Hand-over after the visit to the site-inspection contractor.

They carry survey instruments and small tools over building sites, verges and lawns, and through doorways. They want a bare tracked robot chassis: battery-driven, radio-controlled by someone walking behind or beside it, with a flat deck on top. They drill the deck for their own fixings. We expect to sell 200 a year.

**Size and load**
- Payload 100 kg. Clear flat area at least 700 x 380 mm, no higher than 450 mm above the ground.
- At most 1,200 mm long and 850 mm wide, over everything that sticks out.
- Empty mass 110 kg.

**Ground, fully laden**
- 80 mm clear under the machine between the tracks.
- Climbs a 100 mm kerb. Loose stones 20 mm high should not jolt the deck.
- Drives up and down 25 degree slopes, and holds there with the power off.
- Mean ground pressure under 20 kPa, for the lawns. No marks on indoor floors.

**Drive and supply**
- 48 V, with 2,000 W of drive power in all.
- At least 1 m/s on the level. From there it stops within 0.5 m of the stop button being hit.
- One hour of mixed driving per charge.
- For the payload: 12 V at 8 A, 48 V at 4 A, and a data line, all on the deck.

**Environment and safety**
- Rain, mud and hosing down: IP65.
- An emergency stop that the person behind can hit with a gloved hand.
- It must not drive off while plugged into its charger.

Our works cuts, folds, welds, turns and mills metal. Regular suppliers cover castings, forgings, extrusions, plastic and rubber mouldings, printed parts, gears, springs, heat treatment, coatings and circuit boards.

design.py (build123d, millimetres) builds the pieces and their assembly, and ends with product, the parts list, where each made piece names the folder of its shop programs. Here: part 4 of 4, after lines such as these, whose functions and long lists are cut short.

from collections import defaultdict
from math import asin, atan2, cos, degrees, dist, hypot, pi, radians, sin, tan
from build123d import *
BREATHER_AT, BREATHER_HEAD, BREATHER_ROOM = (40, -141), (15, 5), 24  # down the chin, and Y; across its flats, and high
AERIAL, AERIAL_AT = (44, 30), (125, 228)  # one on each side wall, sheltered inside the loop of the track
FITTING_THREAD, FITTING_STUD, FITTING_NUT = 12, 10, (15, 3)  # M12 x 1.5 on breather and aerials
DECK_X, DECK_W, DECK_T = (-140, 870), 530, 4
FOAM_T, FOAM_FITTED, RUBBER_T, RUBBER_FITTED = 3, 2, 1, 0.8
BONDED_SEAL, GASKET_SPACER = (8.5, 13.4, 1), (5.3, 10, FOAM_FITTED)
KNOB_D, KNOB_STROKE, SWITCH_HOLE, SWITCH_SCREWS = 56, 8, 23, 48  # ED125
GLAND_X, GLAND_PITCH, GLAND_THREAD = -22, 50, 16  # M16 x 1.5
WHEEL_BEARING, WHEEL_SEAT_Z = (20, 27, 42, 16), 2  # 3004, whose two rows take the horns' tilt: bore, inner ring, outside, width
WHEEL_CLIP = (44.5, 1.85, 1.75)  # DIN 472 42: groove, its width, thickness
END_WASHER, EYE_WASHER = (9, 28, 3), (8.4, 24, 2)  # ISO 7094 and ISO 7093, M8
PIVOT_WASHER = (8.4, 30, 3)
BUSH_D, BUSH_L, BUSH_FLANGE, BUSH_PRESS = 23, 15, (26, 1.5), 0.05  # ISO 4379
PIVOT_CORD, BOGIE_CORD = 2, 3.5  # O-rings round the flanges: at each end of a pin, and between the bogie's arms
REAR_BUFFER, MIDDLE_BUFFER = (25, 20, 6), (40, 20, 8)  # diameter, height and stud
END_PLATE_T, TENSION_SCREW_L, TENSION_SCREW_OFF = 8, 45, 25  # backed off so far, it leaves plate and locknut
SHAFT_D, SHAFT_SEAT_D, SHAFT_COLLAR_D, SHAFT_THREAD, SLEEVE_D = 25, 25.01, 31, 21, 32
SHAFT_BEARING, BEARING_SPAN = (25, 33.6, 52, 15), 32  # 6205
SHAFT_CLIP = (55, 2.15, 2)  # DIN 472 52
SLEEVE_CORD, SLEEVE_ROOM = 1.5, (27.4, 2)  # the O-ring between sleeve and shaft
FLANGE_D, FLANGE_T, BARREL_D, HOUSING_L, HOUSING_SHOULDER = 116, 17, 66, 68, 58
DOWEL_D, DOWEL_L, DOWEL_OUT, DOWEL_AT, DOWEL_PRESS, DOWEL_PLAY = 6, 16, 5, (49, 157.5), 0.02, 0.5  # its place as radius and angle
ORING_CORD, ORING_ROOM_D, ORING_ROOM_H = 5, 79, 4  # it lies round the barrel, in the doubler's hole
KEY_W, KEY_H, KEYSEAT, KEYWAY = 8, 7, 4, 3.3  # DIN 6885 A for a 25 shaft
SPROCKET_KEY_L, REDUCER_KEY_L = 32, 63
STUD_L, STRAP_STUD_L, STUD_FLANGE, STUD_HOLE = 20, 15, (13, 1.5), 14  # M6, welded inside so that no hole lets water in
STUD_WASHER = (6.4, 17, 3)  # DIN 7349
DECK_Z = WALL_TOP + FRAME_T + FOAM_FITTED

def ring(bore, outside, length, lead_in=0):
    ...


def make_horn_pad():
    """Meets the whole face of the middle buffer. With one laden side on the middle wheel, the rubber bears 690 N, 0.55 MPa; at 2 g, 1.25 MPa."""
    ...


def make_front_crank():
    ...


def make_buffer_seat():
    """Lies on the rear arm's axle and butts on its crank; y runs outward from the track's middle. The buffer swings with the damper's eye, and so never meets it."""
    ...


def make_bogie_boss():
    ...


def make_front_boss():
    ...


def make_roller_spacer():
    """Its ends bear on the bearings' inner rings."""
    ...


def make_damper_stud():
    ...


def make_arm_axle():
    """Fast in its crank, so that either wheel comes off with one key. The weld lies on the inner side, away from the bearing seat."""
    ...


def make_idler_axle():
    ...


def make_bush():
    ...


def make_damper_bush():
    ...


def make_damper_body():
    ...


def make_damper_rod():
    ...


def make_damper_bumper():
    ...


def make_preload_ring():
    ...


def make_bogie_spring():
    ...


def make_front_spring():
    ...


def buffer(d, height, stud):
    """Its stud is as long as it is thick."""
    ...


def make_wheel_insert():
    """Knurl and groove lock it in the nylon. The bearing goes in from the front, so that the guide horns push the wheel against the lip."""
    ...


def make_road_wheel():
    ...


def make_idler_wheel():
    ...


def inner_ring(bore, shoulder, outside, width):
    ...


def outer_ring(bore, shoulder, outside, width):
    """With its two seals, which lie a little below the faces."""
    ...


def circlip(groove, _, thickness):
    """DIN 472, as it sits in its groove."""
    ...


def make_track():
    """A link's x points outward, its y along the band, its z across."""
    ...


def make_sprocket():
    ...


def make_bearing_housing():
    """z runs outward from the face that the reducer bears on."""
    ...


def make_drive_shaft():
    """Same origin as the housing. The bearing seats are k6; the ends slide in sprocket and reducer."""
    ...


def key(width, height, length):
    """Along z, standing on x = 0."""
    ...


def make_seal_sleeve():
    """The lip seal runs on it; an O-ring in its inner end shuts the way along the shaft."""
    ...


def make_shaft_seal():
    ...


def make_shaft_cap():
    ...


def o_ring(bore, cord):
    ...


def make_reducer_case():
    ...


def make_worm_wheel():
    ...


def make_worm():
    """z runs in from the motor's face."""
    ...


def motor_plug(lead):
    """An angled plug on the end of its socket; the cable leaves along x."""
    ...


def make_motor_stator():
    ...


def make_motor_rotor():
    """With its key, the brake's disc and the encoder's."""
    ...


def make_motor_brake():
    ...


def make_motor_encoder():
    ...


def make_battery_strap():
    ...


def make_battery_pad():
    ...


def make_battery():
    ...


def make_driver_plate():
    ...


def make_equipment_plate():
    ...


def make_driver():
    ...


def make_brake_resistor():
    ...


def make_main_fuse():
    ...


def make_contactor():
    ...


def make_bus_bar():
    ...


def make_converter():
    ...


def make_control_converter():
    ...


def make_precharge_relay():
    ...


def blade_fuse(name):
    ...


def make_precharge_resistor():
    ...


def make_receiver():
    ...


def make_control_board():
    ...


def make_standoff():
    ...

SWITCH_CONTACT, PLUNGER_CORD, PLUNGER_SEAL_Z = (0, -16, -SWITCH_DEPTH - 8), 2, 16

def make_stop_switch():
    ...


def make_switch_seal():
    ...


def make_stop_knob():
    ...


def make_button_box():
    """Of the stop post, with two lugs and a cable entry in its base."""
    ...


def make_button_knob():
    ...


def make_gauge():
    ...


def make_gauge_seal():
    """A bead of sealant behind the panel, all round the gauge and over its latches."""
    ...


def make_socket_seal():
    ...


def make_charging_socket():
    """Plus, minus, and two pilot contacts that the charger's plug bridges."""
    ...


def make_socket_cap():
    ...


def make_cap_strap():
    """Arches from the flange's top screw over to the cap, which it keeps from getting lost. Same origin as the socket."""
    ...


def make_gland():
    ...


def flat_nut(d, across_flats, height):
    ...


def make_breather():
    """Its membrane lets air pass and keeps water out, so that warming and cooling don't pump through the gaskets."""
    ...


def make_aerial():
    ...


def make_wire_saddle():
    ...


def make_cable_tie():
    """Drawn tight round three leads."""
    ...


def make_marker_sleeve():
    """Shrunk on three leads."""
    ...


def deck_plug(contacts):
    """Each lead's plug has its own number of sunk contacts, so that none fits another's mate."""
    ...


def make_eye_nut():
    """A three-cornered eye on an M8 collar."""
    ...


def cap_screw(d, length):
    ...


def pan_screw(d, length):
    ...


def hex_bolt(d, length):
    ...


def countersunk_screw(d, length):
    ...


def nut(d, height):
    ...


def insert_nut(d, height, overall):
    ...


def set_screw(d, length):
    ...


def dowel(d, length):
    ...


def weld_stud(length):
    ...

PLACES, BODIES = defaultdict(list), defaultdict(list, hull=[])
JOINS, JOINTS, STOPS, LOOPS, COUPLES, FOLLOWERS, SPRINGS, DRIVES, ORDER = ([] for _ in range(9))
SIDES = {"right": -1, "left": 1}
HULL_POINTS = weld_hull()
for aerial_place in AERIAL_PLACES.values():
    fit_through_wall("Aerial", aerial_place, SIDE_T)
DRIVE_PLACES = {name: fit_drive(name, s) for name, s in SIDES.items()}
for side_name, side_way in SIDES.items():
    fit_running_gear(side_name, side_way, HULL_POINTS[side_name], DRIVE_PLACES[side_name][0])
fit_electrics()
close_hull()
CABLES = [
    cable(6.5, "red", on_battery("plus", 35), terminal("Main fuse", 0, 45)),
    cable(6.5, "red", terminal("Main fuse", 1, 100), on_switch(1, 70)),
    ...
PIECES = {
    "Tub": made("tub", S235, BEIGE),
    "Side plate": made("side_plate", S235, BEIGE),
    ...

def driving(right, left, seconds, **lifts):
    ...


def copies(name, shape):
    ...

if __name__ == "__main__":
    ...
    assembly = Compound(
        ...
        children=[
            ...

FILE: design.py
            *copies("Horn pad", make_horn_pad()),  # Horn pad
            *copies("Front crank", make_front_crank()),  # Front crank
            *copies("Buffer seat", make_buffer_seat()),  # Buffer seat
            *copies("Bogie boss", make_bogie_boss()),  # Bogie boss
            *copies("Front boss", make_front_boss()),  # Front boss
            *copies("Arm axle", make_arm_axle()),  # Arm axle
            *copies("Roller spacer", make_roller_spacer()),  # Roller spacer
            *copies("Damper stud", make_damper_stud()),  # Damper stud
            *copies("Idler axle", make_idler_axle()),  # Idler axle
            *copies("Bogie spring", make_bogie_spring()),  # Bogie spring
            *copies("Front spring", make_front_spring()),  # Front spring
            *copies("Road wheel", make_road_wheel()),  # Road wheel
            *copies("Idler wheel", make_idler_wheel()),  # Idler wheel
            *copies("Wheel insert", make_wheel_insert()),  # Wheel insert
            *copies("Sprocket", make_sprocket()),  # Sprocket
            *copies("Bearing housing", make_bearing_housing()),  # Bearing housing
            *copies("Drive shaft", make_drive_shaft()),  # Drive shaft
            *copies("Seal sleeve", make_seal_sleeve()),  # Seal sleeve
            *copies("Shaft cap", make_shaft_cap()),  # Shaft cap
            *copies("Battery strap", make_battery_strap()),  # Battery strap
            *copies("Battery pad", make_battery_pad()),  # Battery pad
            *copies("Driver plate", make_driver_plate()),  # Driver plate
            *copies("Equipment plate", make_equipment_plate()),  # Equipment plate
            *copies("Control board", make_control_board()),  # Control board
            *copies("Track", make_track()),  # Track
            *copies("Wheel bearing inner", inner_ring(*WHEEL_BEARING)),  # Wheel bearing inner
            *copies("Wheel bearing outer", outer_ring(*WHEEL_BEARING)),  # Wheel bearing outer
            *copies("Shaft bearing inner", inner_ring(*SHAFT_BEARING)),  # Shaft bearing inner
            *copies("Shaft bearing outer", outer_ring(*SHAFT_BEARING)),  # Shaft bearing outer
            *copies("Wheel circlip", circlip(*WHEEL_CLIP)),  # Wheel circlip
            *copies("Shaft circlip", circlip(*SHAFT_CLIP)),  # Shaft circlip
            *copies("Shaft seal", make_shaft_seal()),  # Shaft seal
            *copies("Flange O-ring", o_ring(BARREL_D, ORING_CORD)),  # Flange O-ring
            *copies("Sleeve O-ring", o_ring(SHAFT_D, SLEEVE_CORD)),  # Sleeve O-ring
            *copies("Pivot seal", o_ring(BUSH_FLANGE[0], PIVOT_CORD)),  # Pivot seal
            *copies("Bogie seal", o_ring(BUSH_FLANGE[0], BOGIE_CORD)),  # Bogie seal
            *copies("Dowel", dowel(DOWEL_D, DOWEL_L)),  # Dowel
            *copies("Sprocket key", key(KEY_W, KEY_H, SPROCKET_KEY_L)),  # Sprocket key
            *copies("Reducer key", key(KEY_W, KEY_H, REDUCER_KEY_L)),  # Reducer key
            *copies("Bush", make_bush()),  # Bush
            *copies("Damper body", make_damper_body()),  # Damper body
            *copies("Damper rod", make_damper_rod()),  # Damper rod
            *copies("Damper bumper", make_damper_bumper()),  # Damper bumper
            *copies("Damper bush", make_damper_bush()),  # Damper bush
            *copies("Preload ring", make_preload_ring()),  # Preload ring
            *copies("Rear buffer", buffer(*REAR_BUFFER)),  # Rear buffer
            *copies("Middle buffer", buffer(*MIDDLE_BUFFER)),  # Middle buffer
            *copies("Reducer case", make_reducer_case()),  # Reducer case
            *copies("Worm wheel", make_worm_wheel()),  # Worm wheel
            *copies("Worm", make_worm()),  # Worm
            *copies("Motor stator", make_motor_stator()),  # Motor stator
            *copies("Motor rotor", make_motor_rotor()),  # Motor rotor
            *copies("Motor brake", make_motor_brake()),  # Motor brake
            *copies("Motor encoder", make_motor_encoder()),  # Motor encoder
            *copies("Phase plug", motor_plug("phases")),  # Phase plug
            *copies("Brake plug", motor_plug("brake")),  # Brake plug
            *copies("Encoder plug", motor_plug("encoder")),  # Encoder plug
            *copies("Driver", make_driver()),  # Driver
            *copies("Brake resistor", make_brake_resistor()),  # Brake resistor
            *copies("Battery", make_battery()),  # Battery
            *copies("Main fuse", make_main_fuse()),  # Main fuse
            *copies("Auxiliary fuse", blade_fuse("Auxiliary fuse")),  # Auxiliary fuse
            *copies("Charge fuse", blade_fuse("Charge fuse")),  # Charge fuse
            *copies("Payload fuse", blade_fuse("Payload fuse")),  # Payload fuse
            *copies("Contactor", make_contactor()),  # Contactor
            *copies("Precharge resistor", make_precharge_resistor()),  # Precharge resistor
            *copies("Precharge relay", make_precharge_relay()),  # Precharge relay
            *copies("Bus bar", make_bus_bar()),  # Bus bar
            *copies("Converter", make_converter()),  # Converter
            *copies("Control converter", make_control_converter()),  # Control converter
            *copies("Receiver", make_receiver()),  # Receiver
            *copies("Stop switch", make_stop_switch()),  # Stop switch
            *copies("Stop knob", make_stop_knob()),  # Stop knob
            *copies("Button box", make_button_box()),  # Button box
            *copies("Button knob", make_button_knob()),  # Button knob
            *copies("Plunger seal", o_ring(10, PLUNGER_CORD)),  # Plunger seal
            *copies("Gauge", make_gauge()),  # Gauge
            *copies("Charging socket", make_charging_socket()),  # Charging socket
            *copies("Socket cap", make_socket_cap()),  # Socket cap
            *copies("Cap strap", make_cap_strap()),  # Cap strap
            *copies("Switch seal", make_switch_seal()),  # Switch seal
            *copies("Gauge seal", make_gauge_seal()),  # Gauge seal
            *copies("Socket seal", make_socket_seal()),  # Socket seal
            *copies("Gland seal", ring(GLAND_THREAD, 19, RUBBER_T)),  # Gland seal
            *copies("Bonded seal", ring(*BONDED_SEAL)),  # Bonded seal
            *copies("Gasket spacer", ring(*GASKET_SPACER)),  # Gasket spacer
            *copies("Gland", make_gland()),  # Gland
            *copies("Gland nut", flat_nut(GLAND_THREAD, 20, 3)),  # Gland nut
            *copies("Payload plug", deck_plug(2)),  # Payload plug
            *copies("Power plug", deck_plug(3)),  # Power plug
            *copies("Data plug", deck_plug(4)),  # Data plug
            *copies("Aerial", make_aerial()),  # Aerial
            *copies("Breather", make_breather()),  # Breather
            *copies("Breather seal", ring(FITTING_THREAD, BREATHER_HEAD[0], RUBBER_T)),  # Breather seal
            *copies("Aerial seal", ring(FITTING_THREAD, AERIAL[0], RUBBER_T)),  # Aerial seal
            *copies("Fitting nut", flat_nut(FITTING_THREAD, *FITTING_NUT)),  # Fitting nut
            *copies("Marker sleeve", make_marker_sleeve()),  # Marker sleeve
            *copies("Cable tie", make_cable_tie()),  # Cable tie
            *copies("Wire saddle", make_wire_saddle()),  # Wire saddle
            *copies("Eye nut", make_eye_nut()),  # Eye nut
            *copies("Standoff", make_standoff()),  # Standoff
            *copies("End washer", ring(*END_WASHER)),  # End washer
            *copies("Pivot washer", ring(*PIVOT_WASHER)),  # Pivot washer
            *copies("Eye washer", ring(*EYE_WASHER)),  # Eye washer
            *copies("End screw", cap_screw(8, 16)),  # End screw
            *copies("Flange screw", cap_screw(8, 25)),  # Flange screw
            *copies("Reducer screw", cap_screw(8, 20)),  # Reducer screw
            *copies("Motor screw", cap_screw(6, 20)),  # Motor screw
            *copies("Cap screw", countersunk_screw(8, 25)),  # Cap screw
            *copies("Set screw", set_screw(6, 8)),  # Set screw
            *copies("Clamp bolt", hex_bolt(8, 20)),  # Clamp bolt
            *copies("Eye bolt", hex_bolt(8, 20)),  # Eye bolt
            *copies("Tension screw", hex_bolt(10, TENSION_SCREW_L)),  # Tension screw
            *copies("Locknut", nut(10, 5)),  # Locknut
            *copies("Cover screw", pan_screw(5, 12)),  # Cover screw
            *copies("Post screw", pan_screw(5, 20)),  # Post screw
            *copies("Socket screw", pan_screw(3, 12)),  # Socket screw
            *copies("Socket nut", insert_nut(3, 2.4, 4)),  # Socket nut
            *copies("Device screw", pan_screw(4, 8)),  # Device screw
            *copies("Small screw", pan_screw(3, 6)),  # Small screw
            *copies("Plate stud", weld_stud(STUD_L)),  # Plate stud
            *copies("Strap stud", weld_stud(STRAP_STUD_L)),  # Strap stud
            *copies("Stud washer", ring(*STUD_WASHER)),  # Stud washer
            *copies("Stud nut", insert_nut(6, 5.2, 7)),  # Stud nut
        ]
    )

    product = {
        "name": "Tracked robot chassis",
        "yearly": 200,
        "pieces": PIECES,
        "bodies": BODIES,
        "joins": JOINS,
        "joints": JOINTS,
        "stops": STOPS,
        "loops": LOOPS,
        "couples": COUPLES,
        "followers": FOLLOWERS,
        "springs": SPRINGS,
        "drives": DRIVES,
        "cables": CABLES,
        "order": ORDER,
        "tools": [{"on": "Deck-1", "at": (sum(DECK_X) / 2, 0, DECK_Z + DECK_T), "payload_kg": 100}],
        "carries": [{"on": ["Deck-1"], "newtons": 1000}],
        "show": [
            driving(360, 360, 1.5),
            driving(480, 480, 0.6, front=12),
            driving(600, 600, 0.6, middle=12),
            driving(720, 720, 0.6, rear=12),
            driving(840, 840, 0.6),
            driving(1200, 480, 1.6),
            {"move": {"stop knob": KNOB_STROKE}, "seconds": 0.5},
        ],
        "spec": {
            "grams": 110000,
            "volts": 48,
            "watts": 2000,
            "ip": 65,
            "loads": [{"joint": f"{name} sprocket", "newton_metres": 140} for name in SIDES],
        },
    }
